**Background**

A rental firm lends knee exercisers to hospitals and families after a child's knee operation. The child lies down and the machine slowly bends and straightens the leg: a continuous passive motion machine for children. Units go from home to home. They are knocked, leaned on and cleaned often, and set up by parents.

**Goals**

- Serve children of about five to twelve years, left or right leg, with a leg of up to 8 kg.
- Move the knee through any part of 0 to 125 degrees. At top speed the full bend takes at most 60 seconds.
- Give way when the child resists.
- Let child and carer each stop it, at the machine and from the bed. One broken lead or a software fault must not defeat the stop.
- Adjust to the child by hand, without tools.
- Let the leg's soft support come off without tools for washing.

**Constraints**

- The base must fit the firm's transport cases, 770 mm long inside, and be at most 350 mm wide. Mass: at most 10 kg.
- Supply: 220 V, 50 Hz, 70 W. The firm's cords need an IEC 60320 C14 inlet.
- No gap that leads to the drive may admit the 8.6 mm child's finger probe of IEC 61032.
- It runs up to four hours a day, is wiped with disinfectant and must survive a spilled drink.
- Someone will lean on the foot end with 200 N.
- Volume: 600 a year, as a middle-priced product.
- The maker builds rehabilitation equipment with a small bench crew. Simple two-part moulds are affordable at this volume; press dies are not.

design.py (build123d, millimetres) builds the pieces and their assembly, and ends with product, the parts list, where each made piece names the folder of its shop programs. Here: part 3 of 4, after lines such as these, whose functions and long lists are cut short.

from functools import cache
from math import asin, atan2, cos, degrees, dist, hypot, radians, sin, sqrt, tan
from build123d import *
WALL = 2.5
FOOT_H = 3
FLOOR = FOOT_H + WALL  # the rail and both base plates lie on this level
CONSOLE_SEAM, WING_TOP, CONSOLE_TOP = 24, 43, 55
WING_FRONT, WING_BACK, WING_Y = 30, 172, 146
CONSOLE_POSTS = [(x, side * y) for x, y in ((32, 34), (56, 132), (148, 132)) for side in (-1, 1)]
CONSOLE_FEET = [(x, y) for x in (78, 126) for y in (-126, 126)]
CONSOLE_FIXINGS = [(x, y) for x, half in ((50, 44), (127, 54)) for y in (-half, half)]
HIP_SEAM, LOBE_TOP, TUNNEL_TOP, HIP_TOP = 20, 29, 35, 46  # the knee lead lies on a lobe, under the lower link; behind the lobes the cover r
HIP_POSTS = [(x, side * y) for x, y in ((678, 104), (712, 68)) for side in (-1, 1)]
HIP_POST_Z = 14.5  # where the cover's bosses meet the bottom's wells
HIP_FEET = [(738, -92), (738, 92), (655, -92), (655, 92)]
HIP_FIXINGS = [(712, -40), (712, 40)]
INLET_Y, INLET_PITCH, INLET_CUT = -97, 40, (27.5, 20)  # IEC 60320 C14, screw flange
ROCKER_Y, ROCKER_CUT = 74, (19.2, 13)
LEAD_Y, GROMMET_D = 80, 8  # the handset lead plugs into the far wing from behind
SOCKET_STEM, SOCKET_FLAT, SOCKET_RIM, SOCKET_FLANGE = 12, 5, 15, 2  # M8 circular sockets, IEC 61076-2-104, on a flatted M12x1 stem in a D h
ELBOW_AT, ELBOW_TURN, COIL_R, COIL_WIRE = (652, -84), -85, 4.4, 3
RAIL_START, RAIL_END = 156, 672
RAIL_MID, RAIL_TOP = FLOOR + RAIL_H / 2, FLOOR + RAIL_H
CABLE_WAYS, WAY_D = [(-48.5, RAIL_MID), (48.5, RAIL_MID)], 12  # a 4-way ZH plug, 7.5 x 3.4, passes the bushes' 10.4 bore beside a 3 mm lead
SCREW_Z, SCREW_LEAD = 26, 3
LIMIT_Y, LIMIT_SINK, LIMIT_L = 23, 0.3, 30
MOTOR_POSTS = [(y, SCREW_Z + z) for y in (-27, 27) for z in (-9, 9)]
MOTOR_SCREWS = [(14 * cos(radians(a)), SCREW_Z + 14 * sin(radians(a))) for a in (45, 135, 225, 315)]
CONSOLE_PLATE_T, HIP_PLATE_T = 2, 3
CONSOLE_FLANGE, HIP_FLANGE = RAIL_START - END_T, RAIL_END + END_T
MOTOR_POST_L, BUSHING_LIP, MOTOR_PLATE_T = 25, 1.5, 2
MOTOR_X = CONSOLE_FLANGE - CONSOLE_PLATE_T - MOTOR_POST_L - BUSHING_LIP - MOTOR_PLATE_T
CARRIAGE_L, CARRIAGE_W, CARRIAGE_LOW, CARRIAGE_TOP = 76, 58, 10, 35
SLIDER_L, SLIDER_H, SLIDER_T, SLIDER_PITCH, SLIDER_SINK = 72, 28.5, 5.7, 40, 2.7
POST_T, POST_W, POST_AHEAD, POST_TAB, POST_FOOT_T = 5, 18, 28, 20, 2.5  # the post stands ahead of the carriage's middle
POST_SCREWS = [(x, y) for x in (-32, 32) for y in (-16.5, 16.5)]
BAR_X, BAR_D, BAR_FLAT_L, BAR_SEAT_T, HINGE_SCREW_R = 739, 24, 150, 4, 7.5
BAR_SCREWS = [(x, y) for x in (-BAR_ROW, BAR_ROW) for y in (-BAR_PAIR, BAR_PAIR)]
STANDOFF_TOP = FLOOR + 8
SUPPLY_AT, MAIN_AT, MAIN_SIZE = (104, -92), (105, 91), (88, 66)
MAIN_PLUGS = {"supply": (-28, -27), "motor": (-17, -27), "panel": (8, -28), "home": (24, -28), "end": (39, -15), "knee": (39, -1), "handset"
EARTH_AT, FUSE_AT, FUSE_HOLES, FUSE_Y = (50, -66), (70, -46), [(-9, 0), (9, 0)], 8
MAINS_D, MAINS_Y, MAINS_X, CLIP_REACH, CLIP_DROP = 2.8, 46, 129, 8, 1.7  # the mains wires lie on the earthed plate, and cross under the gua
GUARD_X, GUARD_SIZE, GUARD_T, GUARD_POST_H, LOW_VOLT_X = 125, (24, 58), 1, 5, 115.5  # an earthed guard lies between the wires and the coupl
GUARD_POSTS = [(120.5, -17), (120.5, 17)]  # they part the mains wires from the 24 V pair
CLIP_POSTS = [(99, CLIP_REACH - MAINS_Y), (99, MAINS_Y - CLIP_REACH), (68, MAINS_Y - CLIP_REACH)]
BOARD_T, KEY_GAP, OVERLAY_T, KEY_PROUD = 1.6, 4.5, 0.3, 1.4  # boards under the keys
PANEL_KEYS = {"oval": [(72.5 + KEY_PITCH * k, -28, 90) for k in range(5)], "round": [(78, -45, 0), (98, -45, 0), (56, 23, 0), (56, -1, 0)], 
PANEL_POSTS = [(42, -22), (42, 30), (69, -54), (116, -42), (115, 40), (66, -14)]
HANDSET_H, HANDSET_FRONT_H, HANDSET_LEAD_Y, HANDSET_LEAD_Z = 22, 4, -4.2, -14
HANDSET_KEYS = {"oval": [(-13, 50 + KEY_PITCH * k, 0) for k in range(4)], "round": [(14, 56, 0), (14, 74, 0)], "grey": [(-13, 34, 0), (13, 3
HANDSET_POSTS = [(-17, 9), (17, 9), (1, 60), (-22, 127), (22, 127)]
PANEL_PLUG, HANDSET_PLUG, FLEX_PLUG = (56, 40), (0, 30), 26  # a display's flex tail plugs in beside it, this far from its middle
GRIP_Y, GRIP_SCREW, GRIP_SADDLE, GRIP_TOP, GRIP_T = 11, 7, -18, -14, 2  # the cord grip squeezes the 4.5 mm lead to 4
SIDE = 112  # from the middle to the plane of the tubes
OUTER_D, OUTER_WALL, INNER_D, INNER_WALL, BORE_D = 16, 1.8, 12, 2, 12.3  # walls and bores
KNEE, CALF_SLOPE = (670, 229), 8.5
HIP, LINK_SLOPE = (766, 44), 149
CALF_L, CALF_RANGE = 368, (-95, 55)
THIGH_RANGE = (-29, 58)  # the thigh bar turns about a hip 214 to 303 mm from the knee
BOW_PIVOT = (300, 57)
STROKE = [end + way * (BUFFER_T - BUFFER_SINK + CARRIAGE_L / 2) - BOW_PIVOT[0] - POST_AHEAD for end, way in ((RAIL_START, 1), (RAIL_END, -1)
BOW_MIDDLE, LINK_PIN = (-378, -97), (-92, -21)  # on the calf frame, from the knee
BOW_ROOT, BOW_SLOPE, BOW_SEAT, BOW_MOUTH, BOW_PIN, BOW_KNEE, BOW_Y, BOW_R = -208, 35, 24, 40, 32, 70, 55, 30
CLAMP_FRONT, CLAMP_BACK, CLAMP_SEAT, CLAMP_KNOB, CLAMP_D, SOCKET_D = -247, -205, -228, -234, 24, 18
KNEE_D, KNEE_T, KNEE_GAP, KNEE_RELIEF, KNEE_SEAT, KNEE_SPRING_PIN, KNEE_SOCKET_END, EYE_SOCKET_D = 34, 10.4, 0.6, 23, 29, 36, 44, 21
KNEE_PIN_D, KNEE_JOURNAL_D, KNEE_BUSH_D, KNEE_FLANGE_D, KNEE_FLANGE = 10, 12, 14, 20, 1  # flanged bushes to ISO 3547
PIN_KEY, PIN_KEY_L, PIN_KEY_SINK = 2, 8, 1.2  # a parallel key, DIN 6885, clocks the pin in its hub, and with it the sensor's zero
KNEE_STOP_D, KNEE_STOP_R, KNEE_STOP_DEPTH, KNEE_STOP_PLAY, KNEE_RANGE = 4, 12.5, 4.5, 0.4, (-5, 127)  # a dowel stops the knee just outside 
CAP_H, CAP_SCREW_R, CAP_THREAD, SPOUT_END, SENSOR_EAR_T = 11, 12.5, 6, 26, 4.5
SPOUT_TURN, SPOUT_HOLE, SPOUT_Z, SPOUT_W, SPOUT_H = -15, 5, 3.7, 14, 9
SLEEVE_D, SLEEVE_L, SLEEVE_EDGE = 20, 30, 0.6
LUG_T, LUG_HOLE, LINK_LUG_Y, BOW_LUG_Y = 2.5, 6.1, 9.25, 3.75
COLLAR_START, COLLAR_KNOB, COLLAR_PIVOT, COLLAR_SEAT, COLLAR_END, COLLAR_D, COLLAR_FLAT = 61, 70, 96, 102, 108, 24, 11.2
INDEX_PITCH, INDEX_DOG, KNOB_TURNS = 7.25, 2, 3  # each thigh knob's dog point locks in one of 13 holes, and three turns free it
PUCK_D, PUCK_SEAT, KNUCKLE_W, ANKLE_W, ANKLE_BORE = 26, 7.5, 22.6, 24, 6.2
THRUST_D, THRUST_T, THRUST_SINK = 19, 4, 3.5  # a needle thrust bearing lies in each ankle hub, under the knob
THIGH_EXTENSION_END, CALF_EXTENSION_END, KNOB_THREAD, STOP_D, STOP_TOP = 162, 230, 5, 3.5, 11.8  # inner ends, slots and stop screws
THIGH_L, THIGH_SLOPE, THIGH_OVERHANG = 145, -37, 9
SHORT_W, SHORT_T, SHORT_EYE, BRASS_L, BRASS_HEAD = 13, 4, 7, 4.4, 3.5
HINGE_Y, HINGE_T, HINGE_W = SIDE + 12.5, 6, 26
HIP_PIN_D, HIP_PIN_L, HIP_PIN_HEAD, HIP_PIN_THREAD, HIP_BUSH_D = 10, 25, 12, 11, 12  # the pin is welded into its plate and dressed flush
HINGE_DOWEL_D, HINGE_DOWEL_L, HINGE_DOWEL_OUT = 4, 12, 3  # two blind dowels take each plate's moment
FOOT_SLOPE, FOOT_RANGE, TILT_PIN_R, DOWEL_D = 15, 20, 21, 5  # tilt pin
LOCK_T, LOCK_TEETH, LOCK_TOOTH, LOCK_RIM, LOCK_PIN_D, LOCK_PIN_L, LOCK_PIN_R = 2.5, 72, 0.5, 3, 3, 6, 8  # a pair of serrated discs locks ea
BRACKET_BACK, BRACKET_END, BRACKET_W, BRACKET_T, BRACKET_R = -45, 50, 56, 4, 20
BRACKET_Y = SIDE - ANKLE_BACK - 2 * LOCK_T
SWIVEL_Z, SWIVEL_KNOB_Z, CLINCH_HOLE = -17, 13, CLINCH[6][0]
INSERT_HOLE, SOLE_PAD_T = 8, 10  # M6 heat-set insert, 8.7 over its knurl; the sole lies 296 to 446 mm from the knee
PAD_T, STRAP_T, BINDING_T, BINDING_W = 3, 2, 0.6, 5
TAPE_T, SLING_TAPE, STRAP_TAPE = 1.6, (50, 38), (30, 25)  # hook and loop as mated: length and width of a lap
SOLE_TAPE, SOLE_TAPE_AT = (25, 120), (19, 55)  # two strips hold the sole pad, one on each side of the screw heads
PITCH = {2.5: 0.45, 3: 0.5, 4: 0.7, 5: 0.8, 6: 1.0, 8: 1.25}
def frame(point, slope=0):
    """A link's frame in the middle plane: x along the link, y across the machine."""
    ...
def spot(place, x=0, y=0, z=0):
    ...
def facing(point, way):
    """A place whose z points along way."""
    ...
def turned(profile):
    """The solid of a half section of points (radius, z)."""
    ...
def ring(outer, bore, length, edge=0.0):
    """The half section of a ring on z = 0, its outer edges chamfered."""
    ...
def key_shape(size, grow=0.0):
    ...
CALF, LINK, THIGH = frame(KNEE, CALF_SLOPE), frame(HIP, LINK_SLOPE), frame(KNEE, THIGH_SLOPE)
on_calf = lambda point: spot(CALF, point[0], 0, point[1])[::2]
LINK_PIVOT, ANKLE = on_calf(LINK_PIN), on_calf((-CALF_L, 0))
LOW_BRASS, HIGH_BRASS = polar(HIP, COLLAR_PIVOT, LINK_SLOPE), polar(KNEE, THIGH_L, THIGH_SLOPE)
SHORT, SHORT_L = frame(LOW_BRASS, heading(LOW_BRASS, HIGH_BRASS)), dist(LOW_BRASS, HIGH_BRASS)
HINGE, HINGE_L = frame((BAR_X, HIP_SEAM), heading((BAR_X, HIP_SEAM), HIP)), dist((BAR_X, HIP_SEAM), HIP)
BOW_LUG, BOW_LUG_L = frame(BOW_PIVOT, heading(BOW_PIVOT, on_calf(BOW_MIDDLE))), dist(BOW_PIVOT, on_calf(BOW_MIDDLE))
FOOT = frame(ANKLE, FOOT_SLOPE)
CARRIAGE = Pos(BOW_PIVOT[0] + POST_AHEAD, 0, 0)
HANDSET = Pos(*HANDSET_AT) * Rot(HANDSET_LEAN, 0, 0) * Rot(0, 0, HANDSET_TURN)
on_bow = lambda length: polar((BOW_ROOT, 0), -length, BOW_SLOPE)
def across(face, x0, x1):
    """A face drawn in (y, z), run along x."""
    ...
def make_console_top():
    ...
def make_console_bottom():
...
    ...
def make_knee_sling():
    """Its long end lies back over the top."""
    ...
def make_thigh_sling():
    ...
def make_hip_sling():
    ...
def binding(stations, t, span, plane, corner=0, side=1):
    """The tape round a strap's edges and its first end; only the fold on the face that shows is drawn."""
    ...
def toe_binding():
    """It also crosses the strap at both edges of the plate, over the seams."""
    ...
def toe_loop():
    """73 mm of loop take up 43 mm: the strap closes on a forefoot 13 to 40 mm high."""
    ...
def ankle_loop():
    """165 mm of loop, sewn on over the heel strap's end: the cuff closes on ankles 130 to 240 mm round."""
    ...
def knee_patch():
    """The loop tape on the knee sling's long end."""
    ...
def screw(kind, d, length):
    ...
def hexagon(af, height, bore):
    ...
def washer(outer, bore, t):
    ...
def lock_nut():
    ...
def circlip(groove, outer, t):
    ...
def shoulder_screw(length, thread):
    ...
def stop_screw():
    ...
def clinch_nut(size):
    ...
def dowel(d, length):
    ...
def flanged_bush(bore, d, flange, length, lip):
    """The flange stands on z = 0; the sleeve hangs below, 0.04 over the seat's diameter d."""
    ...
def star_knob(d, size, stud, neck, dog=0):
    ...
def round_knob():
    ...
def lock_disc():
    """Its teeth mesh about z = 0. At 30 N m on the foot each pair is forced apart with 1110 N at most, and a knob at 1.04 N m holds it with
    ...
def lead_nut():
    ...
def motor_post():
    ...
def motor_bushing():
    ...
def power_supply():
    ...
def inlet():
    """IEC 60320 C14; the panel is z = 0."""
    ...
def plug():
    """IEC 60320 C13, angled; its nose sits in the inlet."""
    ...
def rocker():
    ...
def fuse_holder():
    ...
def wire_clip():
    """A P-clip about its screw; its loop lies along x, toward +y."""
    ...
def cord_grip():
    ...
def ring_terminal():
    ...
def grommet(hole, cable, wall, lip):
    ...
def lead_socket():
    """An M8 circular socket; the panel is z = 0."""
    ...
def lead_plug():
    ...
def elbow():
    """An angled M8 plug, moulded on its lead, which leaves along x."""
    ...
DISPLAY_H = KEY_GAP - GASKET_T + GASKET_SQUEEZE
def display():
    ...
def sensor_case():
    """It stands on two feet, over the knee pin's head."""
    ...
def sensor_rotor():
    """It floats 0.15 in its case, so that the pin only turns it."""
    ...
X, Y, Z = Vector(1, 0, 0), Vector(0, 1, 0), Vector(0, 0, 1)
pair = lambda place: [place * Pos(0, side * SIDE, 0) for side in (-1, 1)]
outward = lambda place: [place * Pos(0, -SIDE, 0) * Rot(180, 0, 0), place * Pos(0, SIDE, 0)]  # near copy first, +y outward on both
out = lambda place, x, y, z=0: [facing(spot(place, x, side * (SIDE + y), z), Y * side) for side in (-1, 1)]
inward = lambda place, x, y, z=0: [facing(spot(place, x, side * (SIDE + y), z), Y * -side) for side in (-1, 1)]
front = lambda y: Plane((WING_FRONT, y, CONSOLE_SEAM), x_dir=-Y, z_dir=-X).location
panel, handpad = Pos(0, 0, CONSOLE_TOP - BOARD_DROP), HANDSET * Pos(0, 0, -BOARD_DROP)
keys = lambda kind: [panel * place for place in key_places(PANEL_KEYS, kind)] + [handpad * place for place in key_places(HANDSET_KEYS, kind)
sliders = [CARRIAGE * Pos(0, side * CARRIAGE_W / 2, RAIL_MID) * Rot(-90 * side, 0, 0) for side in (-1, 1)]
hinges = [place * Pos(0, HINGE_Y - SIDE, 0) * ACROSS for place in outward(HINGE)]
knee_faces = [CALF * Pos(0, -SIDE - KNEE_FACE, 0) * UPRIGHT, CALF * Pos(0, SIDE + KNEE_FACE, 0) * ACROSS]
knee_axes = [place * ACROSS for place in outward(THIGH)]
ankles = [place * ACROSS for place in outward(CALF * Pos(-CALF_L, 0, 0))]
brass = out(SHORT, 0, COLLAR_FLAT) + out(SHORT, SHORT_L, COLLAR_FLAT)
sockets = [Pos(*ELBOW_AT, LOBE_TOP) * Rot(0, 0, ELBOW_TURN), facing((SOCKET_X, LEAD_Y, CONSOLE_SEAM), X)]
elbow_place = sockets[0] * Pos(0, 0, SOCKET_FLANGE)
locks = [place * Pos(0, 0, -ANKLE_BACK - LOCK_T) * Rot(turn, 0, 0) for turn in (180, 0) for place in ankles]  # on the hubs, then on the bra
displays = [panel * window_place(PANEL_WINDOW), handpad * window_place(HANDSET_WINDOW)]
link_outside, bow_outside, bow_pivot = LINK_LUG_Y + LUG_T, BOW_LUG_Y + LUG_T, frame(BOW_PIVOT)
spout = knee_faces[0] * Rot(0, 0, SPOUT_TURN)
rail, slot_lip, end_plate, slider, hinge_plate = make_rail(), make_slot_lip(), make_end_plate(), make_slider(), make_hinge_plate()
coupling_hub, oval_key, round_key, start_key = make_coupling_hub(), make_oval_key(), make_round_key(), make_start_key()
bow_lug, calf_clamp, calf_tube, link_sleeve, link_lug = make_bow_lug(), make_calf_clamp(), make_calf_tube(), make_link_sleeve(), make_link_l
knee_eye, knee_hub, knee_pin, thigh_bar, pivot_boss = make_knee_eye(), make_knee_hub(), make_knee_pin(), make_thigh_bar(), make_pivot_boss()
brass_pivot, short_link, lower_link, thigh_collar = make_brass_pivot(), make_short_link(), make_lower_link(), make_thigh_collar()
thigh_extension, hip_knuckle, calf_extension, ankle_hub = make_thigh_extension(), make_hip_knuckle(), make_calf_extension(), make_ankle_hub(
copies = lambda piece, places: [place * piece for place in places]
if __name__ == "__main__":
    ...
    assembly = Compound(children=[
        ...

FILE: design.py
        *copies(motor_post(), [facing((CONSOLE_FLANGE - CONSOLE_PLATE_T, y, z), -X) for y, z in MOTOR_POSTS]),  # Motor post
        *copies(motor_bushing(), [facing((MOTOR_X, y, z), X) for y, z in MOTOR_POSTS]),  # Motor bushing
        *copies(screw("ISO7380", 4, 12), [facing((MOTOR_X - BUSHING_LIP, y, z), -X) for y, z in MOTOR_POSTS]),  # Bushing screw
        CARRIAGE * make_carriage(),  # Carriage-1
        CARRIAGE * Pos(0, 0, SCREW_Z) * lead_nut(),  # Lead nut-1
        *copies(slider, sliders),  # Slider
        CARRIAGE * Pos(0, 0, CARRIAGE_TOP) * make_post_foot(),  # Post foot-1
        bow_pivot * Pos(0, POST_T / 2, 0) * UPRIGHT * make_post(),  # Post-1
        *copies(screw("ISO7380", 4, 10), [place * Pos(*hole, SLIDER_T - SLIDER_SINK) for place in sliders for hole in SLIDER_HOLES] + [CARRIAGE * Pos(*hole, CARRIAGE_TOP + POST_FOOT_T) for hole in POST_SCREWS]),  # Carriage screw
        *copies(flanged_bush(6.03, 8, 12, POST_T / 2 - 0.1, 0.9), out(bow_pivot, 0, POST_T / 2 - SIDE)),  # Post bush
        Pos(BAR_X, 0, HIP_SEAM) * make_cross_bar(),  # Cross bar-1
        Pos(BAR_X, 0, FLOOR + HIP_PLATE_T) * make_bar_seat(),  # Bar seat-1
        *copies(screw("ISO7380", 5, 16), [facing((BAR_X + x, y, FLOOR), -Z) for x, y in BAR_SCREWS]),  # Bar screw
        *copies(hinge_plate, hinges),  # Hinge plate
        *copies(make_hip_pin(), [place * Pos(HINGE_L, 0, 0) for place in hinges]),  # Hip pin
        *copies(dowel(HINGE_DOWEL_D, HINGE_DOWEL_L), [place * Pos(x, y, -HINGE_DOWEL_IN) for place in hinges for x, y in HINGE_DOWELS]),  # Hinge dowel
        *copies(screw("ISO10642", 4, 16), [place * Pos(x, 0, HINGE_T) for place in hinges for x in (-HINGE_SCREW_R, HINGE_SCREW_R)]),  # Hinge screw
        *copies(washer(4.2, 3, STANDOFF_TOP - FLOOR), [Pos(x, y, FLOOR) for x, y in STANDOFFS]),  # Standoff
        Pos(*SUPPLY_AT, STANDOFF_TOP) * power_supply(),  # Power supply-1
        Pos(*MAIN_AT, STANDOFF_TOP) * make_main_board(),  # Main board-1
        *copies(screw("ISO7380", 3, 6), [Pos(x, y, STANDOFF_TOP + BOARD_T) for x, y in STANDOFFS]),  # Board screw
        Pos(*FUSE_AT, STANDOFF_TOP) * fuse_holder(),  # Fuse holder-1
        *copies(wire_clip(), [Pos(x, y, STANDOFF_TOP) * Rot(0, 0, 180 * (y < 0)) for x, y in CLIP_POSTS]),  # Wire clip
        *copies(washer(4.2, 3, GUARD_POST_H), [Pos(x, y, FLOOR) for x, y in GUARD_POSTS]),  # Guard standoff
        Pos(0, 0, FLOOR + GUARD_POST_H) * make_wire_guard(),  # Wire guard-1
        *copies(screw("ISO7380", 3, 5), [Pos(x, y, FLOOR + GUARD_POST_H + GUARD_T) for x, y in GUARD_POSTS]),  # Guard screw
        Pos(*EARTH_AT, FLOOR) * turned(ring(4, 0, 10)),  # Earth stud-1
        Pos(*EARTH_AT, FLOOR + CONSOLE_PLATE_T) * Rot(0, 0, -60) * ring_terminal(),  # Earth terminal-1
        Pos(*EARTH_AT, FLOOR + CONSOLE_PLATE_T + 0.8) * washer(8, 4.3, 0.5),  # Earth washer-1
        Pos(*EARTH_AT, FLOOR + CONSOLE_PLATE_T + 1.3) * hexagon(7, 3.2, 4),  # Earth nut-1
        *copies(clinch_nut(4), [Pos(x, y, FLOOR + t) for places, t in ((CONSOLE_FIXINGS, CONSOLE_PLATE_T), (HIP_FIXINGS, HIP_PLATE_T)) for x, y in places]),  # Floor nut
        *copies(clinch_nut(3), [facing((TAB_X + CONSOLE_PLATE_T, y, z), X) for y, z in INLET_SCREWS]),  # Inlet nut
        make_console_bottom(),  # Console bottom-1
        make_console_top(),  # Console top-1
        make_hip_bottom(),  # Hip bottom-1
        make_hip_top(),  # Hip cover-1
        *copies(screw("ISO7380", 4, 8), [facing((x, y, FOOT_H), -Z) for x, y in CONSOLE_FIXINGS + HIP_FIXINGS]),  # Floor screw
        *copies(screw("TAPPING", 3.5, 13), [facing((x, y, seam - WALL), -Z) for places, seam in ((CONSOLE_POSTS, CONSOLE_SEAM), (HIP_POSTS, HIP_POST_Z)) for x, y in places]),  # Housing screw
        *copies(turned([(0, 0), (8, 0), (6.7, -FOOT_H), (0, -FOOT_H)]), [Pos(x, y, FOOT_H) for x, y in CONSOLE_FEET + HIP_FEET]),  # Rubber foot
        front(INLET_Y) * inlet(),  # Mains inlet-1
        *copies(screw("ISO10642", 3, 10), [facing((WING_FRONT - 3, y, z), -X) for y, z in INLET_SCREWS]),  # Inlet screw
        front(INLET_Y) * Pos(0, 0, 3) * plug(),  # Mains plug-1
        front(ROCKER_Y) * Rot(0, 0, 180) * rocker(),  # Mains switch-1
        HANDSET * facing((0, HANDSET_LEAD_Y, HANDSET_LEAD_Z), -Y) * grommet(GROMMET_D, 4.5, WALL, 1),  # Grommet-1
        sockets[0] * lead_socket(),  # Lead socket-1
        sockets[1] * lead_socket(),  # Handset socket-1
        sockets[1] * Pos(0, 0, SOCKET_FLANGE) * lead_plug(),  # Handset plug-1
        sockets[1] * Pos(0, 0, -CONSOLE_PLATE_T - 6) * hexagon(18, 6, SOCKET_STEM),  # Socket nut-1
        elbow_place * elbow(),  # Cable elbow-1
        sockets[0] * Pos(0, 0, -WALL - 6) * hexagon(18, 6, SOCKET_STEM),  # Elbow nut-1
        panel * Pos(0, 0, -BOARD_T) * make_panel_board(),  # Panel board-1
        displays[0] * display(),  # Panel display-1
        *copies(make_display_gasket(), [place * Pos(0, 0, DISPLAY_H) for place in displays]),  # Display gasket
        Pos(0, 0, CONSOLE_TOP - OVERLAY_T) * make_panel_overlay(),  # Panel overlay-1
        *copies(screw("TAPPING", 2.2, 6.5), [panel * facing((x, y, -BOARD_T), -Z) for x, y in PANEL_POSTS]),  # Panel screw
        *copies(oval_key, keys("oval")),  # Oval key
        *copies(round_key, keys("round")),  # Round key
        *copies(round_key, keys("grey")),  # Grey key
        *copies(start_key, keys("start")),  # Start key
        HANDSET * make_handset_front(),  # Handset front-1
        HANDSET * make_handset_back(),  # Handset back-1
        handpad * Pos(0, 0, -BOARD_T) * make_handset_board(),  # Handset board-1
        displays[1] * display(),  # Handset display-1
        HANDSET * Pos(0, 0, -OVERLAY_T) * make_handset_overlay(),  # Handset overlay-1
        *copies(screw("TAPPING", 2.2, 9.5), [handpad * facing((x, y, -BOARD_T - 3), -Z) for x, y in HANDSET_POSTS]),  # Handset screw
        HANDSET * Pos(0, GRIP_Y, GRIP_TOP) * cord_grip(),  # Cord grip-1
        *copies(screw("TAPPING", 2.2, 6.5), [HANDSET * Pos(x, GRIP_Y, GRIP_TOP + GRIP_T) for x in (-GRIP_SCREW, GRIP_SCREW)]),  # Grip screw
        CALF * make_bow(),  # Bow-1
        *copies(bow_lug, [BOW_LUG * Pos(0, y, 0) * ACROSS for y in (-bow_outside, BOW_LUG_Y)]),  # Bow lug
        bow_pivot * facing((0, -bow_outside - 1.6, 0), -Y) * shoulder_screw(16, 9.5),  # Bow pivot screw-1
        *copies(calf_clamp, pair(CALF)),  # Calf clamp
        *copies(calf_tube, pair(CALF)),  # Calf tube
        *copies(make_guide_bush(), [place * Pos(CLAMP_FRONT, 0, 0) * ALONG for place in pair(CALF)]),  # Guide bush
        *copies(link_sleeve, [place * Pos(LINK_PIN[0] - SLEEVE_L / 2, 0, 0) * ALONG for place in pair(CALF)]),  # Link sleeve
        *copies(link_lug, [place * Pos(LINK_PIN[0], y, LINK_PIN[1]) * UPRIGHT for place in pair(CALF) for y in (-LINK_LUG_Y, link_outside)]),  # Link lug
        *copies(shoulder_screw(25, 9.5), out(CALF, LINK_PIN[0], link_outside + 1, LINK_PIN[1])),  # Link pivot screw
        *copies(washer(12, 6.1, 1), out(CALF, LINK_PIN[0], link_outside, LINK_PIN[1])),  # Shim washer
        *copies(washer(12, 6.4, 1.6), out(bow_pivot, 0, bow_outside - SIDE) + [FOOT * facing((BRACKET_BACK, 0, SWIVEL_KNOB_Z), -X)]),  # Nylon washer
        *copies(lock_nut(), [bow_pivot * facing((0, 16 - bow_outside - 1.6, 0), Y), *inward(CALF, LINK_PIN[0], link_outside + 1 - 25, LINK_PIN[1]), FOOT * facing((BRACKET_BACK - 1, 0, SWIVEL_Z), -X)]),  # Lock nut
        *copies(knee_eye, outward(CALF)),  # Knee eye
        *copies(flanged_bush(KNEE_JOURNAL_D, KNEE_BUSH_D, KNEE_FLANGE_D, 5, KNEE_FLANGE), inward(CALF, 0, KNEE_GAP) + out(CALF, 0, KNEE_FACE)),  # Knee bush
        *copies(dowel(KNEE_STOP_D, 14), out(CALF, KNEE_STOPS[1][0], -KNEE_STOP_DEPTH, KNEE_STOPS[1][1])),  # Knee stop
        *copies(washer(3, 1.8, 18), out(CALF, on_bow(BOW_PIN)[0], -9, on_bow(BOW_PIN)[1]) + out(THIGH, KNEE_SPRING_PIN, -9)),  # Spring pin
        *copies(washer(3, 1.8, 20), out(CALF, -KNEE_SPRING_PIN, -10)),  # Long spring pin
        knee_faces[0] * sensor_case(),  # Knee sensor-1
        knee_axes[0] * Pos(0, 0, KNEE_FACE) * sensor_rotor(),  # Knee sensor rotor-1
        knee_faces[0] * make_sensor_cap(),  # Sensor cap-1
        spout * facing((0, -SPOUT_END, SPOUT_Z), -Y) * grommet(SPOUT_HOLE, 3, 2, 0.7),  # Sensor grommet-1
        spout * facing((0, 3.8 - SPOUT_END, SPOUT_Z), Y) * washer(6, 3, 4),  # Lead collar-1
        knee_faces[1] * make_knee_cap(),  # Knee cap-1
        *copies(screw("ISO10642", 2.5, 16), [place * Pos(x, y, CAP_H) for place in knee_faces for x, y in CAP_SCREWS]),  # Cap screw
        *copies(knee_hub, outward(THIGH)),  # Knee hub
        *copies(knee_pin, knee_axes),  # Knee pin
        *copies(across(Pos(0, PIN_KEY_Z) * Rot(0, 0, 90) * key_shape((PIN_KEY_L, PIN_KEY)), KEY_SEAT, KEY_SEAT + PIN_KEY), knee_axes),  # Knee key
        *copies(circlip(CLIP_GROOVE_D, 16, 1), [place * Pos(0, 0, CLIP_Z) for place in knee_axes]),  # Knee circlip
        *copies(thigh_bar, pair(THIGH)),  # Thigh bar
        *copies(pivot_boss, out(THIGH, THIGH_L, 0)),  # Pivot boss
        *copies(turned([(0, -4), (4.04, -4), (4.04, 0), (6, 0), (5.4, 1.5), (0, 1.5)]), [place * Pos(THIGH_L + THIGH_OVERHANG, 0, 0) * ALONG for place in pair(THIGH)]),  # Tube plug
        *copies(short_link, [SHORT * Pos(0, y, 0) * ACROSS for y in (-SHORT_Y - SHORT_T, SHORT_Y)]),  # Short link
        *copies(brass_pivot, brass),  # Brass pivot
        *copies(screw("ISO10642", 4, 12), [place * Pos(0, 0, BRASS_TOP) for place in brass]),  # Brass screw
        *copies(lower_link, pair(LINK)),  # Lower link
        *copies(flanged_bush(6.03, 8, 12, 7, 1), [*out(frame(LINK_PIVOT), 0, OUTER_D / 2), *inward(frame(LINK_PIVOT), 0, -OUTER_D / 2)]),  # Pivot bush
        *copies(flanged_bush(HIP_PIN_D + 0.03, HIP_BUSH_D, 18, 9, 1), out(LINK, 0, KNUCKLE_W / 2) + inward(LINK, 0, -KNUCKLE_W / 2)),  # Hip bush
        *copies(thigh_collar, [place * ALONG for place in outward(LINK)]),  # Thigh collar
        *copies(star_knob(24, KNOB_THREAD, 6, 7, INDEX_DOG), out(LINK, COLLAR_KNOB, INNER_D / 2 + 6)),  # Thigh knob
        *copies(stop_screw(), inward(LINK, COLLAR_KNOB, -STOP_TOP) + inward(CALF, CLAMP_KNOB, -STOP_TOP)),  # Stop screw
        *copies(thigh_extension, outward(LINK)),  # Thigh extension
        *copies(hip_knuckle, [place * ACROSS for place in pair(LINK)]),  # Hip knuckle
        *copies(washer(15, 5.3, 1.2), inward(LINK, 0, HINGE_Y - SIDE - HIP_PIN_L)),  # Hip washer
        *copies(screw("ISO7380", 5, 10), inward(LINK, 0, HINGE_Y - SIDE - HIP_PIN_L - 1.2)),  # Hip pivot screw
        *copies(star_knob(28, KNOB_THREAD, 10, 9), out(CALF, CLAMP_KNOB, INNER_D / 2 + 10)),  # Star knob
        FOOT * facing((BRACKET_BACK - 1.6, 0, SWIVEL_KNOB_Z), -X) * star_knob(24, 6, 12, 3),  # Foot knob-1
        *copies(calf_extension, outward(CALF * Pos(-CALF_L, 0, 0))),  # Calf extension
        *copies(ankle_hub, ankles),  # Ankle hub
        *copies(make_guide_plug(), [place * Pos(CALF_EXTENSION_END - CALF_L, 0, 0) * ALONG for place in pair(CALF)]),  # Guide plug
        *copies(washer(THRUST_D, 6.1, THRUST_T), out(FOOT, 0, ANKLE_W / 2 - THRUST_SINK)),  # Thrust bearing
        *copies(dowel(DOWEL_D, 24), [place * Pos(TILT_PIN_R, 0, INNER_D / 2 - 24) for place in ankles]),  # Tilt pin
        *copies(lock_disc(), locks[:2]),  # Hub lock disc
        *copies(lock_disc(), locks[2:]),  # Bracket lock disc
        *copies(washer(LOCK_PIN_D, 1.8, LOCK_PIN_L), [place * Pos(x, y, -LOCK_T - LOCK_PIN_DEPTH) for place in locks for x, y in lock_pins()]),  # Lock pin
        *copies(round_knob(), out(FOOT, 0, ANKLE_W / 2 - THRUST_SINK + THRUST_T)),  # Ankle knob
        FOOT * make_foot_bracket(),  # Foot bracket-1
        *copies(clinch_nut(6), inward(FOOT, 0, BRACKET_Y - BRACKET_T - SIDE)),  # Clinch nut
        FOOT * make_foot_plate(),  # Foot plate-1
        FOOT * facing((SOLE_FACE, 0, SWIVEL_KNOB_Z), X) * turned([(3, -6), (INSERT_HOLE / 2 + 0.04, -6), (INSERT_HOLE / 2 + 0.04, 0), (5, 0), (5, 1), (3, 1)]),  # Foot insert-1
        FOOT * facing((SOLE_FACE, 0, SWIVEL_Z), X) * screw("ISO7380", 5, 20),  # Swivel screw-1
        FOOT * facing((BRACKET_BACK, 0, SWIVEL_Z), -X) * washer(10, 5.3, 1),  # Swivel washer-1
        *copies(Box(TAPE_T, *SOLE_TAPE), [FOOT * Pos(SOLE_FACE + TAPE_T / 2, side * SOLE_TAPE_AT[0], SOLE_TAPE_AT[1]) for side in (-1, 1)]),  # Sole tape
        FOOT * Plane.YZ.offset(SOLE_FACE + TAPE_T).location * make_sole_pad(),  # Sole pad-1
        FOOT * make_toe_strap(),  # Toe strap-1
        FOOT * make_heel_strap(),  # Heel strap-1
        FOOT * CUFF * make_ankle_strap(),  # Ankle strap-1
        CALF * make_calf_sling(),  # Calf sling-1
        CALF * make_knee_sling(),  # Knee sling-1
        THIGH * make_thigh_sling(),  # Thigh sling-1
        SHORT * make_hip_sling(),  # Hip sling-1
        *copies(Box(SLING_TAPE[0], TAPE_T, SLING_TAPE[1]), [link * place for link, laps in ((CALF, CALF_LAP + KNEE_LAP), (THIGH, THIGH_LAP), (SHORT, HIP_LAP)) for place in laps]),  # Sling tape
        *copies(Box(STRAP_TAPE[0], TAPE_T / 2, STRAP_TAPE[1]), [FOOT * TOE_LAP[0], FOOT * CUFF * CUFF_LAP[0]]),  # Strap tape
        CALF * knee_patch(),  # Knee patch-1
        CALF * binding([*KNEE_SLING[:3], onward(KNEE_WRAP[0], radians(300), 0.5)], PAD_T, KNEE_SPAN, Plane.YZ, FLAP_CORNER),  # Knee binding-1
        CALF * binding([CALF_SLING[0], (CALF_SLING[0][0], CALF_SLING[1][1])], PAD_T, CALF_SPAN, Plane.YZ, TAIL_CORNER, -1),  # Calf binding-1
        FOOT * toe_binding(),  # Toe binding-1
        THIGH * binding([onward(THIGH_SLING[3], radians(180), 0), THIGH_SLING[4], onward(THIGH_SLING[4], radians(270), 0.5)], PAD_T, THIGH_SPAN, Plane.YZ),  # Thigh binding-1
        FOOT * CUFF * binding([cuff()[-1], (*CUFF_CORNER, -CUFF_R), (CUFF_Y - PAD_T / 2, CUFF_CORNER[1] - 0.5)], PAD_T, (-CUFF_W / 2, CUFF_W / 2), Plane.YZ, 0, -1),  # Ankle binding-1
        FOOT * toe_loop(),  # Toe loop-1
        FOOT * CUFF * ankle_loop(),  # Ankle loop-1
    ])

    some = lambda name, *numbers: [f"{name}-{n}" for n in numbers]
    each = lambda name, count: some(name, *range(1, count + 1))
    both = lambda *names: [copy for name in names for copy in each(name, 2)]
    one = lambda *names: [f"{name}-1" for name in names]

    at = lambda point: [point[0], 0, point[1]]
    way = lambda place, x, y, z: list(Vector(spot(place, x, y, z)) - place.position)
    put = lambda names, direction, travel=40: {"put": names if isinstance(names, list) else [names], "from": list(direction), "travel": travel}
    first = lambda name: {"put": [name]}
    wound = lambda name: {"put": [name], "in_place": "wound"}
    sides = ((1, -1), (2, 1))
    calf_x, thigh_x, link_x, foot_x, handset_z = Vector(way(CALF, 1, 0, 0)), Vector(way(THIGH, 1, 0, 0)), Vector(way(LINK, 1, 0, 0)), Vector(way(FOOT, 1, 0, 0)), Vector(way(HANDSET, 0, 0, 1))
    calf_z, knee_bend = Vector(way(CALF, 0, 0, 1)), CALF_SLOPE - THIGH_SLOPE

    def made(material, finish, *names):
        return {name: {"folder": name.lower().replace(" ", "_"), "material": material, "finish": finish} for name in names}

    def thread(male, d, start, end, pitch=None):
        return {"male": male, "d": d, "pitch": pitch or PITCH[d], "from": list(start), "to": list(end)}

    def unit(name, material, finish, grams, *threads):
        return {"bought": name, "material": material, "finish": finish, "grams": grams, **({"threads": list(threads)} if threads else {})}

    stud = lambda d, top, tip, pitch=None: thread(True, d, (0, 0, top), (0, 0, tip), pitch)
    STEEL, WHITE, BEIGE, BLACK, CLOTH = "mild steel S235", "#f1f1f6 plastic", "#dcc8ae plastic", "black plastic", "#2b2930 fabric"
    GEARMOTOR = "brushed DC gear motor 36 mm, 24 V 20 W, 19:1, 0.6 N m at 200 rpm, 8 mm flatted shaft"
    SCREW_SET = "Tr12x3 rolled lead screw with machined ends and bronze block nut"
    SENSOR = "two-track hollow-shaft potentiometer 2 x 10k, 340 degrees, 5 V, floating 4 mm D bore, flange mount"
    DISPLAY = "graphic LCD module 128x64, I2C, 5 V 0.2 W, with backlight, lens, adhesive back and 4-way flex tail"
    LOCK = "pair of serrated locking discs 26 mm, 72 face teeth, stainless, for M6 and two 3 mm pins"
    key_kinds = {"Oval key": "oval", "Round key": "round", "Grey key": "grey", "Start key": "start"}
    panel_keys = [copy for name, kind in key_kinds.items() for copy in each(name, len(PANEL_KEYS[kind]))]
    handset_keys = [f"{name}-{len(PANEL_KEYS[kind]) + n + 1}" for name, kind in key_kinds.items() for n in range(len(HANDSET_KEYS[kind]))]
    trims = {"Calf sling-1": [*some("Sling tape", 1, 2), "Calf binding-1"], "Knee sling-1": ["Sling tape-3", *one("Knee patch", "Knee binding")], "Thigh sling-1": [*some("Sling tape", 4, 5), "Thigh binding-1"], "Hip sling-1": ["Sling tape-6"],
             "Toe strap-1": one("Strap tape", "Toe binding", "Toe loop"), "Heel strap-1": [], "Ankle strap-1": ["Strap tape-2", *one("Ankle binding", "Ankle loop")]}
    sewn = lambda *names: [copy for strip in one(*names) for copy in (strip, *trims[strip])]
    console_fittings = [*each("Standoff", len(STANDOFFS)), "Earth stud-1", *each("Floor nut", len(CONSOLE_FIXINGS)), *both("Inlet nut", "Guard standoff")]

    def wire(d, colour, *points, body="base"):
        """A cable through points; each is (x, y, z), or (body, x, y, z) where it lies on another body."""
        bodies, points = [p[0] if len(p) == 4 else body for p in points], [Vector(p[-3:]) for p in points]
        ways = [((points[min(k + 1, len(points) - 1)] - p).normalized() if k + 1 < len(points) else Vector()) + ((p - points[k - 1]).normalized() if k else Vector()) for k, p in enumerate(points)]
        return {"d": d, "finish": colour + " rubber", "through": [[b, [round(v, 1) for v in p], [round(v, 3) for v in w.normalized()]] for b, p, w in zip(bodies, points, ways)]}

    def coil(radius, pitch, *stations):
        """The points of a coiled lead, four a turn, along stations (body, x, y, z)."""
        line = Edge.make_spline([Vector(s[1:]) for s in stations])
        count, side, points = 4 * round(line.length / pitch), Y, []
        for k in range(count + 1):
            here, ahead = line @ (k / count), line % (k / count)
            side = ahead.cross(side).normalized()
            points.append((min(stations, key=lambda s: (Vector(s[1:]) - here).length)[0], *(here + side * radius)))
        return points

    def plug_top(name, rise=0, dx=0):
        return MAIN_AT[0] + MAIN_PLUGS[name][0] + dx, MAIN_AT[1] + MAIN_PLUGS[name][1], STANDOFF_TOP + BOARD_T + 6 + rise

    tag_x, rocker_x, supply_z = WING_FRONT + 25, WING_FRONT + 17, STANDOFF_TOP + BOARD_T + 11
    way_y, way_z = CABLE_WAYS[1]
    fuse_z = STANDOFF_TOP + BOARD_T + 11
    limit_tail = LIMIT_SINK + LIMIT_L
    low_volt_z, coil_z = FLOOR + CONSOLE_PLATE_T + 1, LOBE_TOP + COIL_R + COIL_WIRE / 2 + 0.2
    knobs = {"near thigh knob": -1, "far thigh knob": 1}
    freed, locked = dict.fromkeys(knobs, 360 * KNOB_TURNS), dict.fromkeys(knobs, 0)

    def crossing(k):
        """The way of mains wire k, from 0 to 3, from the near clip to the last far one: bundled in the clips, side by side under the guard."""
        back, front = CLIP_POSTS[1][0], CLIP_POSTS[2][0]
        y, z, x = MAINS_Y + MAINS_D * (k // 2 - 0.5), STANDOFF_TOP - CLIP_DROP + MAINS_D * (0.5 - k % 2), MAINS_X + (MAINS_D + 0.2) * (k - 1.5)
        flat = FLOOR + CONSOLE_PLATE_T + MAINS_D / 2 + 0.1
        half = [(back - 5, y, z), (back + 5, y, z), (x - 11, y + k % 2 * MAINS_D, z), (x - 1, 39 + k, flat + 0.6), (x, GUARD_SIZE[1] / 2 + 3, flat), (x, GUARD_SIZE[1] / 2 - 3, flat)]
        return [(a, -b, c) for a, b, c in half] + half[::-1] + [(front + 5, y, z), (front - 5, y, z)]

    product = {
        "name": "Pediatric knee CPM machine",
        "yearly": 600,
        "pieces": {
            **made("aluminium 6063-T6", "aluminium", "Rail"),
            **made("rubber EPDM", "black rubber", "Slot lip"),
            **made("aluminium 6061-T6", "aluminium", "End plate", "Carriage", "Coupling hub", "Foot bracket"),
            **made(STEEL, "zinc steel", "Console base plate", "Hip base plate", "Motor plate", "Post", "Post foot", "Bar seat", "Wire guard"),
            **made("rubber NBR", "black rubber", "Coupling rubber"),
            **made("acetal (POM)", "white plastic", "Slider", "Guide plug"),
            **made("acetal (POM)", BLACK, "Guide bush"),
            **made(STEEL, "nickel", "Cross bar", "Hinge plate"),
            **made("structural steel S355", "nickel", "Hip pin"),
            **made("ABS V0", WHITE, "Console top", "Hip cover"),
            **made("ABS V0", BEIGE, "Console bottom", "Hip bottom"),
            **made("ABS", WHITE, "Handset front"),
            **made("ABS", "#ecd5bd plastic", "Handset back"),
            **made("FR4", "green", "Main board", "Panel board", "Handset board"),
            **made("PET", "#aab5cc plastic", "Panel overlay"),
            **made("PET", "#7d9ab2 plastic", "Handset overlay"),
            **made("silicone", "#3c4a5c rubber", "Oval key", "Round key"),
            "Grey key": {"folder": "round_key", "material": "silicone", "finish": "#b4b8cc rubber"},
            **made("silicone", "#19b394 rubber", "Start key"),
            **made(STEEL, "chrome", "Bow lug", "Link sleeve", "Link lug", "Pivot boss", "Short link", "Thigh collar", "Hip knuckle", "Ankle hub"),
            **made("structural steel S355", "chrome", "Bow", "Calf tube", "Thigh bar", "Lower link", "Thigh extension", "Calf extension"),
            **made("aluminium A356", "black paint", "Calf clamp", "Knee eye", "Knee hub"),
            **made("stainless steel 303", "stainless steel", "Knee pin"),
            **made("brass C360", "brass", "Brass pivot"),
            **made("ABS", BLACK, "Sensor cap", "Knee cap"),
            **made("PA6-GF30", BLACK, "Foot plate"),
            **made("foam", "black foam", "Sole pad", "Display gasket"),
            **made("fabric", CLOTH, "Toe strap", "Heel strap", "Ankle strap", "Calf sling", "Knee sling", "Thigh sling", "Hip sling"),
            # the screws of motor, coupling, carriage, cross bar, hinges, hip pins and brass pivots, and both limit switches, are set in threadlocker
            **{name: {"bought": size} for name, size in {
                "Rail screw": "ISO4762 M4x30", "Buffer": "FOOT 10x4", "Bearing outer ring": "BEARING 608", "Bearing inner ring": "BEARING 608", "Screw circlip": "DIN6799 6", "Knee circlip": "DIN6799 8",
                "Drive pin": "ISO2338 4x14", "Hinge dowel": "ISO2338 4x12", "Hub set screw": "ISO4026 M4x8", "Motor screw": "ISO7380 M3x6", "Bushing screw": "ISO7380 M4x12", "Carriage screw": "ISO7380 M4x10", "Bar screw": "ISO7380 M5x16",
                "Standoff": "STANDOFF M3x8", "Board screw": "ISO7380 M3x6", "Guard standoff": "STANDOFF M3x5", "Guard screw": "ISO7380 M3x5", "Earth stud": "STUD M4x10", "Earth nut": "ISO4032 M4", "Floor screw": "ISO7380 M4x8", "Floor nut": "CLINCH M4", "Inlet nut": "CLINCH M3",
                "Housing screw": "TAPPING 3.5x13", "Rubber foot": "FOOT 16x3", "Inlet screw": "ISO10642 M3x10", "Elbow nut": "ISO4035 M12x1", "Socket nut": "ISO4035 M12x1", "Panel screw": "TAPPING 2.2x6.5", "Handset screw": "TAPPING 2.2x9.5",
                "Nylon washer": "NYLON M6", "Lock nut": "ISO7040 M5", "Clinch nut": "CLINCH M6", "Swivel washer": "NYLON M5", "Grip screw": "TAPPING 2.2x6.5"}.items()},
            "Hinge screw": {"bought": "ISO10642 M4x16", "finish": "stainless steel"},
            "Hip pivot screw": {"bought": "ISO7380 M5x10", "finish": "stainless steel"},
            "Swivel screw": {"bought": "ISO7380 M5x20", "finish": "stainless steel"},
            "Cap screw": {"bought": "ISO10642 M2.5x16", "finish": "blackened steel"},
            "Brass screw": {"bought": "ISO10642 M4x12", "finish": "brass"},
            "Gearmotor": unit(GEARMOTOR, "steel", "zinc steel", 430, *[thread(False, 3, (SCREW_Z - z, y, 0), (SCREW_Z - z, y, -6)) for y, z in MOTOR_SCREWS]),
            "Gearmotor shaft": unit(GEARMOTOR, "steel", "steel", 12),
            "Lead screw": unit(SCREW_SET, "steel", "steel", 380),
            "Lead nut": unit(SCREW_SET, "bronze", "bronze", 55),
            "Limit switch": unit("inductive proximity sensor M8x1, flush, range 3 mm on all metals, 24 V 10 mA, PNP, normally closed", "brass", "nickel", 12, stud(8, LIMIT_L, 0, 1)),
            "Motor post": unit("hexagon spacer M4x25, male-female", "steel", "zinc steel", 7, stud(4, 0, -10), thread(False, 4, (0, 0, MOTOR_POST_L), (0, 0, MOTOR_POST_L - 12))),
            "Motor bushing": unit("rubber mounting bushing for M4, 7 mm hole, with steel sleeve", "rubber", "black rubber", 1),
            "Cable bush": unit("slit nylon cable bush for a 12 mm hole", "PA6", BLACK, 0.2),
            "Post bush": unit("flanged polymer plain bearing 6x8x3.3", "PA6", "dark grey plastic", 0.2),
            "Pivot bush": unit("flanged polymer plain bearing 6x8x8", "PA6", "dark grey plastic", 0.3),
            "Knee bush": unit("flanged polymer plain bearing 12x14x6, flange 20x1, fibre-filled, 80 MPa", "PA6-GF30", "dark grey plastic", 0.5),
            "Hip bush": unit("flanged polymer plain bearing 10x12x10", "PA6", "dark grey plastic", 0.6),
            "Knee key": unit("parallel key A 2x2x8, DIN 6885", "steel", "steel", 0.2),
            "Hub lock disc": unit(LOCK, "steel", "stainless steel", 9),
            "Bracket lock disc": unit(LOCK, "steel", "stainless steel", 9),
            "Lock pin": unit("spring pin 3x6, ISO 8752", "spring steel", "stainless steel", 0.2),
            "Thrust bearing": unit("needle thrust bearing AXK 0619 with two washers AS 0619", "steel", "steel", 5),
            "Power supply": unit("open-frame medical power supply 3 x 2 inch, 230 V in, 24 V 65 W out", "FR4", "dark green plastic", 110),
            "Fuse holder": unit("two-pole covered chassis fuse holder 5x20 with two fuses T1A H 250 V", "PBT-GF30 V0", BLACK, 10),
            "Wire clip": unit("nylon P-clip for a 6.8 mm bundle, M3", "PA6 V0", "white plastic", 0.4),
            "Earth terminal": unit("ring terminal M4, crimped", "brass", "tin", 1),
            "Earth washer": unit("serrated lock washer M4, DIN 6798", "spring steel", "zinc steel", 0.1),
            "Mains inlet": unit("IEC 60320 C14 mains inlet 250 V 10 A, screw flange", "PA6 V0", BLACK, 12),
            "Mains plug": unit("IEC 60320 C13 angled plug 250 V 10 A of the mains cord", "PVC", BLACK, 30),
            "Mains switch": unit("two-pole rocker switch 250 V 6 A, snap-in 19.2 x 13", "PA6 V0", "#12905a plastic", 5),
            "Cord grip": unit("nylon cord grip, cable clamp with holes 14 mm apart", "PA6", "white plastic", 0.3),
            "Lead collar": unit("crimped strain relief collar for 3 mm cable", "brass", "nickel", 0.5),
            "Grommet": unit("slit grommet for 4.5 mm cable, 8 mm hole", "rubber", "#e4d8c4 rubber", 1),
            "Sensor grommet": unit("grommet for 3 mm cable, 5 mm hole", "rubber", "black rubber", 0.3),
            "Cable elbow": unit("angled 4-pole A-coded M8 plug with screw ring, moulded on its coiled lead", "PA6", BLACK, 6, stud(8, 0, -6, 1)),
            "Handset plug": unit("straight 5-pole B-coded M8 plug with screw ring, moulded on its lead", "PA6", "#e4d8c4 plastic", 6, stud(8, 0, -6, 1)),
            **{name: unit(f"{coding} M8 panel socket 30 V 3 A, flatted M12x1 stem, with lead and {housing} plug", "PA6", BLACK, 5, stud(SOCKET_STEM, 0, -12, 1), thread(False, 8, (0, 0, SOCKET_FLANGE), (0, 0, SOCKET_FLANGE - 7), 1))
               for name, coding, housing in (("Lead socket", "4-pole A-coded", "4-way ZH"), ("Handset socket", "5-pole B-coded", "5-way PH"))},
            "Sling tape": unit("sew-on hook and loop tape 38 x 50, one half on each end", "fabric", CLOTH, 1.2),
            "Strap tape": unit("sew-on hook tape 25 x 30", "fabric", CLOTH, 0.3),
            "Sole tape": unit("self-adhesive hook and loop tape 25 x 120, one half on the plate and one on the pad", "fabric", CLOTH, 2),
            **{name: unit("sew-on loop tape 25 mm", "fabric", CLOTH, grams) for name, grams in (("Toe loop", 0.7), ("Ankle loop", 1.4))},
            "Knee patch": unit("sew-on loop tape 38 mm", "fabric", CLOTH, 2),
            **{name: unit("woven binding tape 13 mm", "fabric", CLOTH, grams) for name, grams in (("Knee binding", 2), ("Calf binding", 0.5), ("Toe binding", 2), ("Thigh binding", 2), ("Ankle binding", 0.5))},
            "Panel display": unit(DISPLAY, "glass", "#e2dfe8 plastic", 18),
            "Handset display": unit(DISPLAY, "glass", "#2c3d4a plastic", 18),
            "Knee sensor": unit(SENSOR, "PBT-GF30", BLACK, 4),
            "Knee sensor rotor": unit(SENSOR, "PBT-GF30", "white plastic", 0.5),
            "Bow pivot screw": unit("shoulder screw 6x16, M5", "steel", "stainless steel", 7, stud(5, -16, -25.5)),
            "Link pivot screw": unit("shoulder screw 6x25, M5", "steel", "stainless steel", 9, stud(5, -25, -34.5)),
            "Hip washer": unit("large washer M5, ISO 7093", "steel", "stainless steel", 1.5),
            "Shim washer": unit("shim washer 6x12x1, DIN 988", "steel", "stainless steel", 0.7),
            "Knee stop": unit("hardened dowel pin 4x14, ISO 8734", "steel", "steel", 1.3),
            "Tilt pin": unit("hardened dowel pin 5x24, ISO 8734", "steel", "stainless steel", 4),
            "Foot insert": unit("headed heat-set insert M6x7, 8.7 over the knurl, for an 8 mm hole", "brass", "brass", 2, thread(False, 6, (0, 0, 1), (0, 0, -6))),
            "Stop screw": unit("dog-point set screw M5x8, ISO 4028, with locking patch", "steel", "stainless steel", 1, stud(KNOB_THREAD, 0, -5.5)),
            "Spring pin": unit("spring pin 3x18, ISO 8752", "spring steel", "stainless steel", 0.7),
            "Long spring pin": unit("spring pin 3x20, ISO 8752", "spring steel", "blackened steel", 0.8),
            "Tube plug": unit("ribbed end plug for tube 12x2", "HDPE", BLACK, 0.4),
            "Thigh knob": unit("star knob 24 with dog-point stud M5x8", "PA6", BLACK, 8, stud(KNOB_THREAD, 0, -6)),
            "Star knob": unit("star knob 28 with stud M5x10", "PA6", BLACK, 12, stud(KNOB_THREAD, 0, -10)),
            "Foot knob": unit("low star knob 24 with stud M6x12", "PA6", BLACK, 8, stud(6, 0, -12)),
            "Ankle knob": unit("fluted knob 40 with stud M6x35", "PA6", BLACK, 23, stud(6, 0, -35)),
        },
        "bodies": {
            "base": one("Rail"),
            "screw": [*one("Lead screw", "Screw circlip", "Coupling rubber", "Gearmotor shaft"), *both("Coupling hub", "Hub set screw"), *each("Bearing inner ring", 3), *each("Drive pin", 4)],
            "carriage": [*one("Carriage", "Lead nut", "Post", "Post foot"), *both("Slider", "Post bush"), *each("Carriage screw", 8)],
            "calf frame": [*one("Bow", "Bow pivot screw", "Knee sensor", "Sensor cap", "Sensor grommet", "Lead collar", "Knee cap"), *sewn("Calf sling", "Knee sling"), *each("Knee bush", 4), *each("Link lug", 4), *each("Lock nut", 3), *each("Cap screw", 4), *some("Stop screw", 3, 4),
                           *both("Bow lug", "Calf clamp", "Calf tube", "Link sleeve", "Link pivot screw", "Shim washer", "Nylon washer", "Knee eye", "Guide bush", "Knee stop", "Spring pin", "Long spring pin", "Star knob")],
            "thigh frame": [*one("Knee sensor rotor"), *sewn("Thigh sling"), *both("Knee hub", "Knee pin", "Knee key", "Knee circlip", "Thigh bar", "Pivot boss", "Tube plug"), *some("Spring pin", 3, 4), *some("Brass pivot", 3, 4), *some("Brass screw", 3, 4)],
            "short links": [*both("Short link"), *sewn("Hip sling")],
            "lower links": [*both("Lower link", "Thigh collar", "Stop screw", "Brass pivot", "Brass screw"), *each("Pivot bush", 4)],
            **{name: [copy] for name, copy in zip(knobs, both("Thigh knob"))},
            "thigh extensions": [*both("Thigh extension", "Hip knuckle"), *each("Hip bush", 4)],
            "calf extensions": [*both("Calf extension", "Guide plug", "Ankle hub", "Tilt pin", "Hub lock disc"), *each("Lock pin", 4)],
            "foot bracket": [*one("Foot bracket"), *both("Clinch nut", "Ankle knob", "Thrust bearing", "Bracket lock disc"), *some("Lock pin", 5, 6, 7, 8)],
            "foot plate": [*one("Foot plate", "Foot insert", "Swivel screw", "Swivel washer", "Sole pad"), *both("Sole tape"), *sewn("Toe strap", "Heel strap", "Ankle strap"), "Lock nut-4", "Foot knob-1", "Nylon washer-3"],
        },
        "joins": [
            *[[f"Buffer-{n}", f"End plate-{n}", "glue"] for n in (1, 2)],
            *[[f"Cable bush-{n}", f"End plate-{n}", "press"] for n in (1, 2)],
            *[[f"Bearing inner ring-{n}", "Lead screw-1", "press"] for n in (1, 2, 3)],
            ["Screw circlip-1", "Lead screw-1", "snap"],
            *[[copy, "Cross bar-1", "press"] for copy in each("Hinge dowel", 4)],
            *[[f"Drive pin-{n}", f"Coupling hub-{(n + 1) // 2}", "press"] for n in range(1, 5)],
            *[[copy, "Console base plate-1", "press"] for copy in console_fittings],
            *[[copy, "Hip base plate-1", "press"] for copy in some("Floor nut", 5, 6)],
            *[[f"Rubber foot-{n}", "Console bottom-1" if n <= len(CONSOLE_FEET) else "Hip bottom-1", "glue"] for n in range(1, 9)],
            ["Mains plug-1", "Mains inlet-1", "press"],  # held by its contacts, and pulled out by hand
            ["Panel display-1", "Panel board-1", "glue"], ["Handset display-1", "Handset board-1", "glue"], ["Display gasket-1", "Panel display-1", "glue"], ["Display gasket-2", "Handset display-1", "glue"],
            ["Panel overlay-1", "Console top-1", "glue"], ["Handset overlay-1", "Handset front-1", "glue"],
            # the post, the hip pins and the steel tube parts are TIG welded in jigs, and plated afterwards
            ["Post-1", "Post foot-1", "weld"], *[[f"Link lug-{n}", f"Link sleeve-{(n + 1) // 2}", "weld"] for n in range(1, 5)],
            *[[f"{a}-{n}", f"{b}-{n}", how] for n in (1, 2) for a, b, how in (
                ("Link sleeve", "Calf tube", "weld"), ("Pivot boss", "Thigh bar", "weld"), ("Thigh collar", "Lower link", "weld"), ("Hip knuckle", "Thigh extension", "weld"), ("Ankle hub", "Calf extension", "weld"),
                ("Calf tube", "Calf clamp", "glue"), ("Calf tube", "Knee eye", "glue"), ("Thigh bar", "Knee hub", "glue"), ("Spring pin", "Calf clamp", "press"), ("Long spring pin", "Knee eye", "press"),
                ("Knee bush", "Knee eye", "press"), ("Knee pin", "Knee hub", "press"), ("Knee circlip", "Knee pin", "snap"), ("Tube plug", "Thigh bar", "press"), ("Knee stop", "Knee eye", "press"),
                ("Hip pin", "Hinge plate", "weld"), ("Guide bush", "Calf clamp", "press"), ("Guide plug", "Calf extension", "press"), ("Tilt pin", "Calf extension", "press"), ("Knee key", "Knee pin", "press"))],
            *[[pin, copy, "press"] for n, held in enumerate(zip(both("Hub lock disc", "Bracket lock disc"), both("Ankle hub") + 2 * one("Foot bracket"))) for pin in some("Lock pin", 2 * n + 1, 2 * n + 2) for copy in held],
            *[join for n in (1, 2) for join in (
                [f"Bow lug-{n}", "Bow-1", "weld"], [f"Post bush-{n}", "Post-1", "press"], [f"Calf clamp-{n}", "Bow-1", "glue"], [f"Spring pin-{n + 2}", f"Knee hub-{n}", "press"], [f"Clinch nut-{n}", "Foot bracket-1", "press"],
                *[[f"{bush}-{n + k}", f"{seat}-{n}", "press"] for bush, seat in (("Pivot bush", "Lower link"), ("Hip bush", "Hip knuckle")) for k in (0, 2)], [f"Knee bush-{n + 2}", f"Knee eye-{n}", "press"],
                # slings and straps are wrapped round and closed on themselves by their hook and loop tapes
                ["Calf sling-1", f"Calf tube-{n}", "tie"], ["Knee sling-1", f"Knee eye-{n}", "tie"], ["Thigh sling-1", f"Thigh bar-{n}", "tie"], ["Hip sling-1", f"Short link-{n}", "tie"])],
            # one half of each sole tape is glued to the plate and one to the pad; the halves part by hand
            ["Foot insert-1", "Foot plate-1", "press"], *[[copy, "Foot plate-1", "glue"] for copy in both("Sole tape")], *[["Sole pad-1", copy, "glue"] for copy in both("Sole tape")], ["Toe strap-1", "Foot plate-1", "tie"], ["Heel strap-1", "Foot plate-1", "tie"],
            ["Ankle strap-1", "Heel strap-1", "sew"], *[[trim, strip, "sew"] for strip in trims for trim in trims[strip]],
        ],
        "joints": [
            # the whole stroke is used with the longest thigh; with a shorter one the knee's own limit circuit ends it sooner, and the knee's dowel is the stop
            {"name": "carriage", "type": "slide", "on": "base", "moves": "carriage", "at": [BOW_PIVOT[0], 0, RAIL_MID], "axis": [1, 0, 0], "range": list(STROKE), "after": {"thigh length": THIGH_RANGE[1]}},
            {"name": "screw", "type": "hinge", "on": "base", "moves": "screw", "at": [RAIL_START, 0, SCREW_Z], "axis": [1, 0, 0]},
            {"name": "bow", "type": "hinge", "on": "carriage", "moves": "calf frame", "at": at(BOW_PIVOT), "axis": [0, -1, 0]},
            {"name": "knee", "type": "hinge", "on": "calf frame", "moves": "thigh frame", "at": at(KNEE), "axis": [0, 1, 0], "range": [end - knee_bend for end in KNEE_RANGE], "after": {"thigh length": THIGH_RANGE[1]}},
            {"name": "hip", "type": "hinge", "on": "base", "moves": "thigh extensions", "at": at(HIP), "axis": [0, 1, 0]},
            # lengths and tilt are each clamped on both sides; the near side is named
            {"name": "thigh length", "type": "slide", "on": "thigh extensions", "moves": "lower links", "at": at(LOW_BRASS), "axis": list(link_x), "range": list(THIGH_RANGE), "after": freed, "holds_by": ["Thigh knob-1", "Thigh extension-1"]},
            *[{"name": name, "type": "screw", "on": "lower links", "moves": name, "at": list(spot(LINK, COLLAR_KNOB, side * (SIDE + COLLAR_FLAT))), "axis": [0, side, 0], "pitch": PITCH[KNOB_THREAD],
               "range": [0, 360 * (COLLAR_FLAT - INNER_D / 2 + INDEX_DOG) / PITCH[KNOB_THREAD]], "comes_out": True} for name, side in knobs.items()],
            {"name": "short link", "type": "hinge", "on": "lower links", "moves": "short links", "at": at(LOW_BRASS), "axis": [0, 1, 0]},
            {"name": "calf length", "type": "slide", "on": "calf frame", "moves": "calf extensions", "at": at(on_calf((CLAMP_KNOB, 0))), "axis": list(-calf_x), "range": list(CALF_RANGE), "holds_by": ["Star knob-1", "Calf extension-1"]},
            # with both knobs slackened a turn, the bracket's legs spring 0.5 mm as the teeth click over
            {"name": "ankle tilt", "type": "hinge", "on": "calf extensions", "moves": "foot bracket", "at": at(ANKLE), "axis": [0, 1, 0], "range": [-FOOT_RANGE, FOOT_RANGE], "holds_by": ["Hub lock disc-1", "Bracket lock disc-1"]},
            {"name": "foot swivel", "type": "hinge", "on": "foot bracket", "moves": "foot plate", "at": list(spot(FOOT, BRACKET_BACK, 0, SWIVEL_Z)), "axis": list(foot_x), "range": [-FOOT_RANGE, FOOT_RANGE], "holds_by": ["Nylon washer-3", "Foot bracket-1"]},
        ],
        "loops": [
            {"between": ["lower links", "calf frame"], "at": at(LINK_PIVOT), "axis": [0, 1, 0]},
            {"between": ["short links", "thigh frame"], "at": at(HIGH_BRASS), "axis": [0, 1, 0]},
        ],
        "couples": [{"follows": "screw", "drive": "carriage", "ratio": -360 / SCREW_LEAD, "between": ["Lead screw-1", "Lead nut-1"], "unit": True}],
        "bends": [[lip, "Post-1"] for lip in both("Slot lip")],
        "stops": [
            *[{"joint": "carriage", "at": end, "between": ["Carriage-1", f"Buffer-{n}"]} for n, end in zip((1, 2), STROKE)],
            *[{"joint": "knee", "at": end - knee_bend, "between": ["Knee stop-1", "Knee hub-1"]} for end in KNEE_RANGE],
            *[{"joint": "thigh length", "at": end, "between": ["Stop screw-1", "Thigh extension-1"]} for end in THIGH_RANGE],
            *[{"joint": "calf length", "at": end, "between": ["Stop screw-3", "Calf extension-1"]} for end in CALF_RANGE],
            *[{"joint": "ankle tilt", "at": end, "between": ["Tilt pin-1", "Foot bracket-1"]} for end in (-FOOT_RANGE, FOOT_RANGE)],
            *[{"joint": "foot swivel", "at": end, "between": ["Foot knob-1", "Foot bracket-1"]} for end in (-FOOT_RANGE, FOOT_RANGE)],
        ],
        # 0.6 N m on a lead of 3 mm at 33% gives 410 N; 200 rpm gives 10 mm/s; the screw locks itself
        "drives": [{"joint": "carriage", "by": ["Gearmotor-1", "Gearmotor shaft-1"], "rated": 400, "peak": 600, "speed": 10, "brake": False}],
        "tools": [{"on": "Calf sling-1", "at": list(spot(CALF, -160, 0, OUTER_D / 2 + PAD_T)), "payload_kg": 8}],
        "carries": [{"on": ["Calf sling-1", "Thigh sling-1"], "newtons": 80}],
        # Rails: mains 220 V 0.3 A, inlet > a fuse in each lead > rocker > power supply, earth to its stud; 24 V 2.7 A, power supply > main board J1; 5 V 1 A from U1 on the main board.
        # The mains wires are double-insulated (UL 1672) and end in insulated receptacles; they are clipped to the earthed plate, and cross under the earthed guard, as the 24 V pair does in a lane of its own.
        # Gearmotor: bridge U3 behind relay K1, two leads from J2. No brake: the screw locks itself. No fan.
        # Load: U9 reads a shunt in the motor's own lead at 1.5 V/A, whatever the duty. A spasm of 5 N m at 60 degrees is 50 mA, or 15 counts; the leg's own load plus the set margin turns the carriage back.
        # Force: behind that, the bridge's current limit follows the knee's second track, from 0.9 A (450 N) at -2 degrees to 0.35 A (120 N) at 60, and stays there; 0.15 A of it is the motor's no-load current.
        # That is 18 to 34 N m at the knee before losses (42 at 125 degrees with the longest thigh). With friction the rated leg asks 315 N at -2 degrees, 80 at 60 and 90 to come back from 125.
        # The controller can only lower the limit, and reads it back; left alone, it is too low to turn the motor.
        # Knee sensor: 5 V and two tracks on J5, by the coiled lead, the socket on the hip cover and the rail's far chamber. The controller reads the first and checks it against the second.
        # Limits: comparators on the second track bar extension at -2 and flexion at 126 degrees at every thigh setting; the limit switches (24 V, J3 home, J4 hip end) bar the same inputs.
        # Stop: panel board on J6 and handset board on J7 have 5 V, serial data and a normally closed stop contact each. Either key, a broken lead, a pulled plug,
        # a knee signal out of range or the watchdog clears the latch U5, and K1 stays open until the controller arms it anew, which takes a setting key and then the start key.
        # Plugs: no two fit each other. Outside, the knee is M8 4-pole A and the handset M8 5-pole B; on the board J1 is VH 2, J2 XH 2, J3 GH 3, J4 ZH 3, J5 ZH 4, J6 PH 4 and J7 PH 5.
        "cables": [
            wire(6.5, "black", (WING_FRONT - 13, INLET_Y - 28, CONSOLE_SEAM), (WING_FRONT - 12, INLET_Y - 36, CONSOLE_SEAM), (30, -165, 19), (35, -195, 8), (30, -235, 3.3), (10, -280, 3.3)),
            wire(4.5, "#e4d8c4", spot(handpad, *HANDSET_PLUG, -BOARD_T - 6), spot(HANDSET, 0, GRIP_Y + 8, GRIP_TOP - 2), spot(HANDSET, 0, GRIP_Y, GRIP_TOP - 2), spot(HANDSET, 0, HANDSET_LEAD_Y + 4, HANDSET_LEAD_Z), spot(HANDSET, 0, HANDSET_LEAD_Y - 6, HANDSET_LEAD_Z),
                 (166, -232, 2.4), (166, -250, 2.3), (185, -275, 2.3), (225, -284, 2.3), (264, -262, 2.3), (290, -219, 3),
                 (305, -172, 12), (299, -143, 48), (290, -144, 103), ("calf frame", 298, -146, 148), ("calf frame", 326, -145, 178), ("calf frame", 366, -130, 196), ("calf frame", 392, -104, 202), ("calf frame", 412, -58, 208), ("calf frame", 430, 25, 208),
                 ("calf frame", 419, 67, 208), ("calf frame", 392, 108, 198), ("calf frame", 345, 140, 170), (303, 148, 134), (284, 148, 98), (276, 146, 57), (275, 138, 22), (264, 112, 4), (238, 86, 12), spot(sockets[1], z=42), spot(sockets[1], z=SOCKET_FLANGE + 26)),
            # the coil lies low until it is past the lower link and its knob, which come down over it at full extension
            wire(COIL_WIRE, "black", *[("calf frame", *p) for p in (spot(knee_faces[0], 0, -12, 4), *[spot(spout, 0, y - SPOUT_END, SPOUT_Z) for y in (9, 4, -3, -5)])],
                 *coil(COIL_R, 3.6, ("calf frame", *spot(spout, 0, -SPOUT_END - 8, 5)), ("calf frame", *spot(spout, 0, -SPOUT_END - 16, 5)), ("lower links", 652, -146, 146), ("lower links", 648, -151, 105), ("lower links", 644, -153, 72),
                       ("base", 643, -150, 46), ("base", 647, -138, coil_z - 1), ("base", 652, -124, coil_z - 0.5), ("base", 654, -SIDE, coil_z + 0.4), ("base", *spot(elbow_place, 17, 0, 6.5))), spot(elbow_place, 14, 0, 7)),
            wire(3, "black", spot(sockets[0], z=-12), (655, -83, 10.5), (666, -80, 8.5), (692, -70, 13), (706, -52, 16), (714, -20, 17), (716, 25, 18), (712, 45, way_z), (701, way_y + 1.7, way_z), (RAIL_END, way_y + 1.7, way_z), (RAIL_START, way_y + 1.7, way_z),
                 (136, way_y + 1.7, way_z), (132, 54, 24), (135, 63, 26), (136, 74, 29), (140, 85, 34), plug_top("knee", 8), plug_top("knee")),
